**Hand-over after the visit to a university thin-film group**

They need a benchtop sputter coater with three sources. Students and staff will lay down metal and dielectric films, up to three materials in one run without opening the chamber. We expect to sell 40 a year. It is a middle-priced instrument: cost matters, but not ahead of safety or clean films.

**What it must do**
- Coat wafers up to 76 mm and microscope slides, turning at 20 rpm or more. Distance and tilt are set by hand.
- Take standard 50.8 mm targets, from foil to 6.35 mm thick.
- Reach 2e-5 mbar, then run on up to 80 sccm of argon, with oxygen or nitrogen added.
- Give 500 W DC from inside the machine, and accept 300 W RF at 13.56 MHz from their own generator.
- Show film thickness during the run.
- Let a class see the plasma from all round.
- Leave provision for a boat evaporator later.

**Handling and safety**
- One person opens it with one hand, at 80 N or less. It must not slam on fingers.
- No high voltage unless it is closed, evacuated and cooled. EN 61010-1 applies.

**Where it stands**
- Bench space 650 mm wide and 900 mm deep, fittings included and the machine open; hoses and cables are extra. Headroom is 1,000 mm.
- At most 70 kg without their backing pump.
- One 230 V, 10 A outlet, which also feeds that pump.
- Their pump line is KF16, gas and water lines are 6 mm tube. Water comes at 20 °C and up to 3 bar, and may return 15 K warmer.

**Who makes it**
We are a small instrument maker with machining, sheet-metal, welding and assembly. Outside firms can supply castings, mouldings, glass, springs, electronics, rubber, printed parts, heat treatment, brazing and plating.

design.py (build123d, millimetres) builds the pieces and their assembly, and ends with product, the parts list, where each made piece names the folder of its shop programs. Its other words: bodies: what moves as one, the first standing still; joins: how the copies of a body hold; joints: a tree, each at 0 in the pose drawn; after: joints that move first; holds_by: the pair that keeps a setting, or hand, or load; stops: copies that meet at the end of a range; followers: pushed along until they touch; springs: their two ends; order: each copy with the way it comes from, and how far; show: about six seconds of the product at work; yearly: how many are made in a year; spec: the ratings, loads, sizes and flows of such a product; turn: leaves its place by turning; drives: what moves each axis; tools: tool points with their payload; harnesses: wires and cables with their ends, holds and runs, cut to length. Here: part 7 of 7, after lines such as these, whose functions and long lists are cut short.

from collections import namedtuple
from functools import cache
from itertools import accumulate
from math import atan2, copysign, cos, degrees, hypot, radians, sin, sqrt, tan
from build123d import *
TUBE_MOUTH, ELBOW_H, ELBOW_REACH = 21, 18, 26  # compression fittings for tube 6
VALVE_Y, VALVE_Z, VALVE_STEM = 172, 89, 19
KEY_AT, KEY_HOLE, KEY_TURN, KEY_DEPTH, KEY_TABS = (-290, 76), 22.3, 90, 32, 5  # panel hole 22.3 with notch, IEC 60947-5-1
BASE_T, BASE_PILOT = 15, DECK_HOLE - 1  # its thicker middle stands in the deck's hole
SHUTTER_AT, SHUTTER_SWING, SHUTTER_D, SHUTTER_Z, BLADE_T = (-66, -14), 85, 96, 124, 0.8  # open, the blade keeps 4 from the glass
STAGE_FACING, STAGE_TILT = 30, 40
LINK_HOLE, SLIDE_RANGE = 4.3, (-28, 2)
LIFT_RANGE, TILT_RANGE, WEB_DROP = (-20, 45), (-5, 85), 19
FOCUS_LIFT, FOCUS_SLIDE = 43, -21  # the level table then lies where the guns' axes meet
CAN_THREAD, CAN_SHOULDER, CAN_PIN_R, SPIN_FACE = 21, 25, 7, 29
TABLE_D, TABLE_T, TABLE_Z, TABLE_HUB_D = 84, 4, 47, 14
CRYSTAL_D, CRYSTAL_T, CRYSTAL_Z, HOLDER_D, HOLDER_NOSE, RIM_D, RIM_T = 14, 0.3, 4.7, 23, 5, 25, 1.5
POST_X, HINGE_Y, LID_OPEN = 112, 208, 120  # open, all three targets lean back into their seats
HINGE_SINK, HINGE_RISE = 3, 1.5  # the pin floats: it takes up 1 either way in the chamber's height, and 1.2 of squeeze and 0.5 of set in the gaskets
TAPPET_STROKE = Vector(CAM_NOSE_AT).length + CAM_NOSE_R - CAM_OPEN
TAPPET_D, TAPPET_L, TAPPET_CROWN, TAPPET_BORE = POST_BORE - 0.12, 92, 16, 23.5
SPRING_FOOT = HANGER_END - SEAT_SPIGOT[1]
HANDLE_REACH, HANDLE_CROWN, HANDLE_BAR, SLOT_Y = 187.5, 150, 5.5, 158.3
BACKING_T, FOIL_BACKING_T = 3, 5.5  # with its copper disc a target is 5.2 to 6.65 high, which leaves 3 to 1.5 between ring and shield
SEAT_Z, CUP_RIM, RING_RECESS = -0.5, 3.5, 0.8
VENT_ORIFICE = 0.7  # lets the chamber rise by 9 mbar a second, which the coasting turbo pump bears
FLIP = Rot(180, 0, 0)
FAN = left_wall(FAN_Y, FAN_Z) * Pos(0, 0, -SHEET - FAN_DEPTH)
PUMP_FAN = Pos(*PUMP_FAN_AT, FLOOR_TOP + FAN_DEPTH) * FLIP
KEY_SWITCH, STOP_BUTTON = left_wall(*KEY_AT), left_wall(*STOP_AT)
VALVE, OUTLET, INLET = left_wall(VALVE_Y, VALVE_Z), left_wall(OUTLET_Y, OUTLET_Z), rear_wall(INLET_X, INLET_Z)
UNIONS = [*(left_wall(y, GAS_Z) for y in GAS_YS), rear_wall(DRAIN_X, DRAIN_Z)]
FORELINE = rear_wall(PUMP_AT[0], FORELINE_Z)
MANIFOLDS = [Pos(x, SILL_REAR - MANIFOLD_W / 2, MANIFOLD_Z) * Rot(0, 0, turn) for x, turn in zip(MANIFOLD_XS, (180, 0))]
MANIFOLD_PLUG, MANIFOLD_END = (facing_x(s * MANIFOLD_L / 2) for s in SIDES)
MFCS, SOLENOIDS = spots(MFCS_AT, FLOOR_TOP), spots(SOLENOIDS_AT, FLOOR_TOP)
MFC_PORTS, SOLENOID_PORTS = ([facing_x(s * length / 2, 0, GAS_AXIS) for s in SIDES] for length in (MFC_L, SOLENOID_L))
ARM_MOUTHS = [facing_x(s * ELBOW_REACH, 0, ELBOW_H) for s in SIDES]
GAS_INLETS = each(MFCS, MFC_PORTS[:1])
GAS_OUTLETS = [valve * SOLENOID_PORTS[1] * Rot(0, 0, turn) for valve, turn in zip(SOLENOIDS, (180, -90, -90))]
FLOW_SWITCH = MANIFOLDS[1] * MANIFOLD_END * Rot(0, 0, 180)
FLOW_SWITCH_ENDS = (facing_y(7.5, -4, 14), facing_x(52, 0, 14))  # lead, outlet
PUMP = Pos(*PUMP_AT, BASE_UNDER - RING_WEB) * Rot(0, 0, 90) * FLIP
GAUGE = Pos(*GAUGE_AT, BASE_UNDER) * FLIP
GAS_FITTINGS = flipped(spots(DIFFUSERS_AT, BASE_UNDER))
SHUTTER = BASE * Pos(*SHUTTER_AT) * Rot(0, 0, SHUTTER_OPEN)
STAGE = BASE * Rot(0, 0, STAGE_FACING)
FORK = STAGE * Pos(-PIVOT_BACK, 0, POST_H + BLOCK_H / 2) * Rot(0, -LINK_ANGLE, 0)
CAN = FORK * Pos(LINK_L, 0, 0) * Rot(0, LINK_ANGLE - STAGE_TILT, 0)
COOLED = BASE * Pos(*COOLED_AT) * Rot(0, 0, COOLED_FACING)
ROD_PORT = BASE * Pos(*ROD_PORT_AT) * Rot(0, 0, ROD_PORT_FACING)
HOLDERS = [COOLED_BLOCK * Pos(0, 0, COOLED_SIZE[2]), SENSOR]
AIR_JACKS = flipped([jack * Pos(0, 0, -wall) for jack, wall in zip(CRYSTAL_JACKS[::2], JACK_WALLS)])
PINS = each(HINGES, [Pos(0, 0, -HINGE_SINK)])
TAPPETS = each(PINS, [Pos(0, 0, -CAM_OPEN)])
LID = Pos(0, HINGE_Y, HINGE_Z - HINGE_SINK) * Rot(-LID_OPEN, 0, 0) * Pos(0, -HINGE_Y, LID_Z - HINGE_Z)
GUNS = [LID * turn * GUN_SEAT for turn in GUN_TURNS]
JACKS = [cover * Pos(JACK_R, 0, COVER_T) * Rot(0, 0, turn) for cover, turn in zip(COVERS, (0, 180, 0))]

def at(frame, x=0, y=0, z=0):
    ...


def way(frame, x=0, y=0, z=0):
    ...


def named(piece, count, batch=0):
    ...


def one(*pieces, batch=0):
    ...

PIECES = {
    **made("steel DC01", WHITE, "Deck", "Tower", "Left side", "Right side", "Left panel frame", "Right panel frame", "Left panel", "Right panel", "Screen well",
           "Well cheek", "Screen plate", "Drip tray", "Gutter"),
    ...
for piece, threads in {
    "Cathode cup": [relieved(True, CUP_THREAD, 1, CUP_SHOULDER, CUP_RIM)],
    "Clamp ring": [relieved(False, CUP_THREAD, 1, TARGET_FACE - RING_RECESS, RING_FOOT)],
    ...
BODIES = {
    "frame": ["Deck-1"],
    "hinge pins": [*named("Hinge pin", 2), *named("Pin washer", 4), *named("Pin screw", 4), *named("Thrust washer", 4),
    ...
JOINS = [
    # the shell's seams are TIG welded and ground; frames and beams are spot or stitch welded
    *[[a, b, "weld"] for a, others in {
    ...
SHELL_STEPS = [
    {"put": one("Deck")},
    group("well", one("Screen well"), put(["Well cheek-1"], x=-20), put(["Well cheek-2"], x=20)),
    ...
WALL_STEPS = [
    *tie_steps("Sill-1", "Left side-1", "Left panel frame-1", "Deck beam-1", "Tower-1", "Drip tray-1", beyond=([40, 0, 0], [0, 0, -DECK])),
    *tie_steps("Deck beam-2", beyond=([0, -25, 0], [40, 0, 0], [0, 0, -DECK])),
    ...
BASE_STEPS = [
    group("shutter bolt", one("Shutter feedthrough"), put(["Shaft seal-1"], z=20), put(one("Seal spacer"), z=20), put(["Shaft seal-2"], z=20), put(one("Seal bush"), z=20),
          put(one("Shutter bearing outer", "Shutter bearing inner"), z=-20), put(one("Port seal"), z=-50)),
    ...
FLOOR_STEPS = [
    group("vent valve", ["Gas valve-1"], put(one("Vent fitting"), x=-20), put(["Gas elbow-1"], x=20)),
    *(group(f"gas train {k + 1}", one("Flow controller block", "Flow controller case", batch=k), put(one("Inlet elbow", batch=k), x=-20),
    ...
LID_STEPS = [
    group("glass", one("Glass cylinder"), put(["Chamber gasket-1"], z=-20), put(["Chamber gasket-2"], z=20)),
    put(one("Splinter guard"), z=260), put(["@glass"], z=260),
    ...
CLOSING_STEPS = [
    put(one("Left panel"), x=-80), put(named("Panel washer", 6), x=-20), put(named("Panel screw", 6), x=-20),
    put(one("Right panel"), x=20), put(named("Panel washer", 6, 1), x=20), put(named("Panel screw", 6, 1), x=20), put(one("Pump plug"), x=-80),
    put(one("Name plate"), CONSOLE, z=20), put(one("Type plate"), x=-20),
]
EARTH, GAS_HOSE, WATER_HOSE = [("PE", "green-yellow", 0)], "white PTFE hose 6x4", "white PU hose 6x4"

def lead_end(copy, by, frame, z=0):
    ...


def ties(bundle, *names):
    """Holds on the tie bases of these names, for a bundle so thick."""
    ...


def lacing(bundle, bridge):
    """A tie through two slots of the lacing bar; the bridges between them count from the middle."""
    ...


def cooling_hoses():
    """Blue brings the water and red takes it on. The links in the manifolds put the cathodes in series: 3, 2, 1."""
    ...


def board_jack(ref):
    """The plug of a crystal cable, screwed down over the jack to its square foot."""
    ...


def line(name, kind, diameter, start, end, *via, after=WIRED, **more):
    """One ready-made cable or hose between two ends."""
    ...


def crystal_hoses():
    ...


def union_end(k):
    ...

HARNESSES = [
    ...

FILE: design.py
    line("Rod crystal cable", "black coax", 2.8, lead_end("Long air jack-1", "SMA", AIR_JACKS[1], 9.5), board_jack("J17"),
         132, [60, 70, 232], "base 2", 147, "crystal", 135, "bar", 149, [-184, -12, 105], holds=ties(2.8, "base 2", "crystal") | lacing(2.8, -7)),
    line("Vent inlet", GAS_HOSE, 6, union_end(0), lead_end("Vent fitting-1", "fitting", SOLENOIDS[0] * SOLENOID_PORTS[0], TUBE_MOUTH),
         120, "vent", 115, holds=ties(6, "vent")),
    *(line(f"{gas} inlet", GAS_HOSE, 6, union_end(k + 1), lead_end(f"Inlet elbow-{k + 1}", "fitting", GAS_INLETS[k] * ARM_MOUTHS[1]), length)
      for k, (gas, length) in enumerate((("Argon", 100), ("Reactive gas", 110)))),
    line("Vent line", GAS_HOSE, 6, lead_end("Gas elbow-1", "fitting", GAS_OUTLETS[0] * ARM_MOUTHS[1]), lead_end("Gas fitting-1", "fitting", GAS_FITTINGS[0], TUBE_MOUTH),
         118, "supply 1", 106, "supply 2", 132, "pump 1", 96, [-14, -20, 194], "pump 2", 93, holds=ties(6, "supply 1", "supply 2", "pump 1", "pump 2")),
    line("Process gas line", GAS_HOSE, 6, lead_end("Gas tee-1", "fitting", GAS_OUTLETS[2] * ARM_MOUTHS[1]), lead_end("Gas fitting-2", "fitting", GAS_FITTINGS[1], TUBE_MOUTH),
         270, [28, 68, 75], [-10, 100, 150]),
    line("Water feed", WATER_HOSE, 6, lead_end("Water valve-1", "fitting", VALVE, 60), {"by": "open", "at": at(VALVE, 0, -12, 130), "out": [1, 0, 0.3]}, 72, after="Pump plug-1"),
    line("Water supply", WATER_HOSE, 6, lead_end("Water valve-1", "fitting", VALVE * FLIP, 24), lead_end("Manifold inlet-1", "fitting", MANIFOLDS[0] * MANIFOLD_END, TUBE_MOUTH),
         105, "water", 145, [-190, 250, 192], holds=ties(6, "water")),
    cooling_hoses(),
    crystal_hoses(),
    line("Water return", WATER_HOSE, 6, lead_end("Flow switch-1", "fitting", FLOW_SWITCH * FLOW_SWITCH_ENDS[1]), union_end(3), 130, [28, 236, 315]),
]
ROTORS = ("pump rotor", "fan", "pump fan")

product = {
    "name": "Benchtop three-cathode magnetron sputter coater",
    "yearly": 40,
    "pieces": PIECES,
    "bodies": BODIES,
    "joins": JOINS,
    "joints": [
        # The open lid's weight keeps the pins at the foot of their eyes; shut, the gasket lifts them, and the air's push on the lid draws them down again.
        {"name": "hinge float", "type": "slide", "on": "frame", "moves": "hinge pins", "at": at(PINS[0]), "axis": [0, 0, 1], "range": [0, HINGE_SINK + HINGE_RISE],
         "holds_by": "load"},
        {"name": "lid", "type": "hinge", "on": "hinge pins", "moves": "lid", "at": at(PINS[0], POST_X), "axis": [-1, 0, 0], "range": [-LID_OPEN, 0],
         "after": {"hinge float": HINGE_SINK}, "holds_by": ["Tappet-1", "Lid arm-1"]},
        *({"name": f"tappet {k + 1}", "type": "slide", "on": "hinge pins", "moves": f"tappet {k + 1}", "at": at(place), "axis": [0, 0, 1], "range": [-TAPPET_STROKE, 0]}
          for k, place in enumerate(TAPPETS)),
        {"name": "gun shutter", "type": "hinge", "on": "lid", "moves": "gun shutter", "at": at(LID), "axis": way(LID, z=1), "holds_by": ["Shaft seal-3", "Spindle-1"]},
        {"name": "sample shutter", "type": "hinge", "on": "frame", "moves": "sample shutter", "at": at(SHUTTER), "axis": [0, 0, 1], "range": [0, SHUTTER_SWING]},
        # Lift, slide and tilt are set by hand and clamped by the pivot screws; low settings want the rod's monitor swung aside. While the can's pivot is 56 or
        # less over the base plate the sample shutter passes at any tilt. For a shorter throw it is left open; if run, it stalls at its bridge's current limit.
        {"name": "stage lift", "type": "hinge", "on": "frame", "moves": "fork", "at": at(FORK), "axis": way(STAGE, y=-1), "range": LIFT_RANGE,
         "holds_by": ["Pivot washer-1", "Stage fork-1"]},
        {"name": "stage tilt", "type": "turn-slide", "on": "fork", "moves": "can", "at": at(CAN), "axis": way(FORK, x=1), "about": way(STAGE, y=1),
         "range": {"slide": SLIDE_RANGE, "turn": TILT_RANGE}, "after": {"stage lift": FOCUS_LIFT}, "holds_by": ["Pivot washer-3", "Stage fork-1"]},
        {"name": "stage spin", "type": "hinge", "on": "can", "moves": "table", "at": at(CAN, z=SPIN_FACE), "axis": way(CAN, z=1)},
        {"name": "pump rotor", "type": "hinge", "on": "frame", "moves": "pump rotor", "at": at(PUMP), "axis": [0, 0, 1]},
        {"name": "fan", "type": "hinge", "on": "frame", "moves": "fan rotor", "at": at(FAN), "axis": [1, 0, 0]},
        {"name": "pump fan", "type": "hinge", "on": "frame", "moves": "pump fan rotor", "at": at(PUMP_FAN), "axis": [0, 0, 1]},
        {"name": "key", "type": "hinge", "on": "frame", "moves": "key", "at": at(KEY_SWITCH), "axis": [-1, 0, 0], "range": [0, KEY_TURN], "holds_by": "hand"},
        {"name": "water valve", "type": "hinge", "on": "frame", "moves": "valve lever", "at": at(VALVE, z=VALVE_STEM), "axis": [0, 0, 1], "range": [0, 90],
         "holds_by": ["Water valve-1", "Water valve lever-1"]},
    ],

    "stops": [
        *({"joint": "hinge float", "at": end, "between": ["Hinge pin-1", "Hinge post-1"]} for end in (0, HINGE_SINK + HINGE_RISE)),
        {"joint": "lid", "at": 0, "between": ["Lid arm-1", "Spring hanger-1"]},
        {"joint": "lid", "at": -LID_OPEN, "between": ["Lid-1", "Chamber gasket-2"]},
        *({"joint": "stage lift", "at": end, "between": ["Stage fork-1", "Stop pin-1"]} for end in LIFT_RANGE),
        *({"joint": "stage tilt.turn", "at": end, "between": ["Stop pin-2", "Stage fork-1"]} for end in TILT_RANGE),
        *({"joint": "stage tilt.slide", "at": end, "between": ["Pivot screw-3", "Stage fork-1"]} for end in SLIDE_RANGE),
        *({"joint": "sample shutter", "at": end, "between": ["Shutter stop screw-1", "Stop plate-1"]} for end in (0, SHUTTER_SWING)),
    ],
    "followers": [{"joint": f"tappet {k + 1}", "between": one("Tappet", "Lid arm", batch=k), "toward": 1} for k in range(2)],
    "springs": [{"copy": f"Lid spring-{k + 1}", "from": ["hinge pins", at(pin, z=SPRING_FOOT)], "to": [f"tappet {k + 1}", at(tappet, z=-TAPPET_CROWN)]}
                for k, (pin, tappet) in enumerate(zip(PINS, TAPPETS))],
    "drives": [
        {"joint": "sample shutter", "by": one("Shutter motor", "Shutter motor shaft"), "rated": 0.7, "peak": 2, "speed": 200, "brake": False},
        {"joint": "stage spin", "by": one("Spin motor", "Spin motor shaft"), "rated": 0.06, "peak": 0.22, "speed": 180, "brake": False},
        {"joint": "pump rotor", "by": one("Pump foot", "Pump rotor"), "rated": 0.009, "peak": 0.011, "speed": 540000, "brake": False},
        {"joint": "fan", "by": one("Fan frame", "Fan rotor"), "rated": 0.003, "peak": 0.005, "speed": 18000, "brake": False},
        {"joint": "pump fan", "by": one("Pump fan frame", "Pump fan rotor"), "rated": 0.002, "peak": 0.003, "speed": 27000, "brake": False},
    ],
    "tools": [{"on": "Sample table-1", "at": at(CAN, z=TABLE_Z + TABLE_T), "payload_kg": 0.1}],
    "harnesses": HARNESSES,
    "order": [*SHELL_STEPS, *WALL_STEPS, *BASE_STEPS, *FLOOR_STEPS, *LID_STEPS, *CLOSING_STEPS],
    "show": [
        {"move": {"gun shutter": -120, "stage lift": FOCUS_LIFT, "stage tilt.slide": FOCUS_SLIDE, "stage tilt.turn": FOCUS_LIFT + STAGE_TILT, "water valve": 90}, "seconds": 1.2},
        {"move": {"lid": -LID_OPEN, "hinge float": HINGE_SINK}, "seconds": 1.8},
        {"move": {"sample shutter": SHUTTER_SWING, "water valve": 0, **dict.fromkeys(ROTORS, 720)}, "seconds": 0.8},
        {"move": {"gun shutter": 0, "sample shutter": 0, "stage spin": 120, **dict.fromkeys(ROTORS, 1440)}, "seconds": 0.8},
        {"move": {"stage spin": 480, **dict.fromkeys(ROTORS, 3600)}, "seconds": 2, "steady": True},
    ],
    "spec": {
        "grams": 59000,
        "volts": 230, "watts": 1500, "mbar": 1e-5, "rpm": 30,
        "loads": [
            *({"in": cup, "bar": 3.4} for cup in named("Cathode cup", 3)),
            {"on": "Lid-1", "newtons": 70, "way": way(LID, z=1), "at": at(LID, 0, HANDLE_BAR / 2 - HANDLE_REACH)},
        ],
        "flows": [
            {"of": "water", "bar": 3.4, "in": at(VALVE, z=55), "out": at(UNIONS[3], z=10), "bore": 1.4},
            *({"of": gas, "bar": 1, "in": at(union, z=10), "out": at(GAS_FITTINGS[min(k, 1)], z=-BASE_T), "bore": 2 if k else VENT_ORIFICE}
              for k, (gas, union) in enumerate(zip(("nitrogen", "argon", "oxygen"), UNIONS))),
        ],
        "vacuum": [*one("Base plate", "Glass cylinder", "Lid"), *named("Gun housing", 3)],
        "mates": [
            *([cup, "gun seat 50.8", at(gun, z=SEAT_Z), way(gun, z=1)] for cup, gun in zip(named("Cathode cup", 3), GUNS)),
            ["Target-1", "target 50.8", at(GUNS[0], z=SEAT_Z + BACKING_T), way(GUNS[0], z=-1)],
            ["Base plate-1", "KF25 port", at(GAUGE), [0, 0, -1]],
            ["Pump case-1", "ISO-K63 flange", at(PUMP), [0, 0, 1]],
            ["Foreline hose-1", "KF16 flange", at(FORELINE, z=28), [0, 1, 0]],
            *(["Base plate-1", "baseplate hole 26", at(port), [0, 0, 1]] for port in (SHUTTER, COOLED, ROD_PORT)),
            ["Power jack-2", "N jack", at(JACKS[1], z=18), way(LID, z=1)],
            *([holder, "crystal seat", at(seat, z=CRYSTAL_Z), way(seat, z=1)] for holder, seat in zip(one("Crystal holder", "Sensor body"), HOLDERS)),
        ],
    },
}
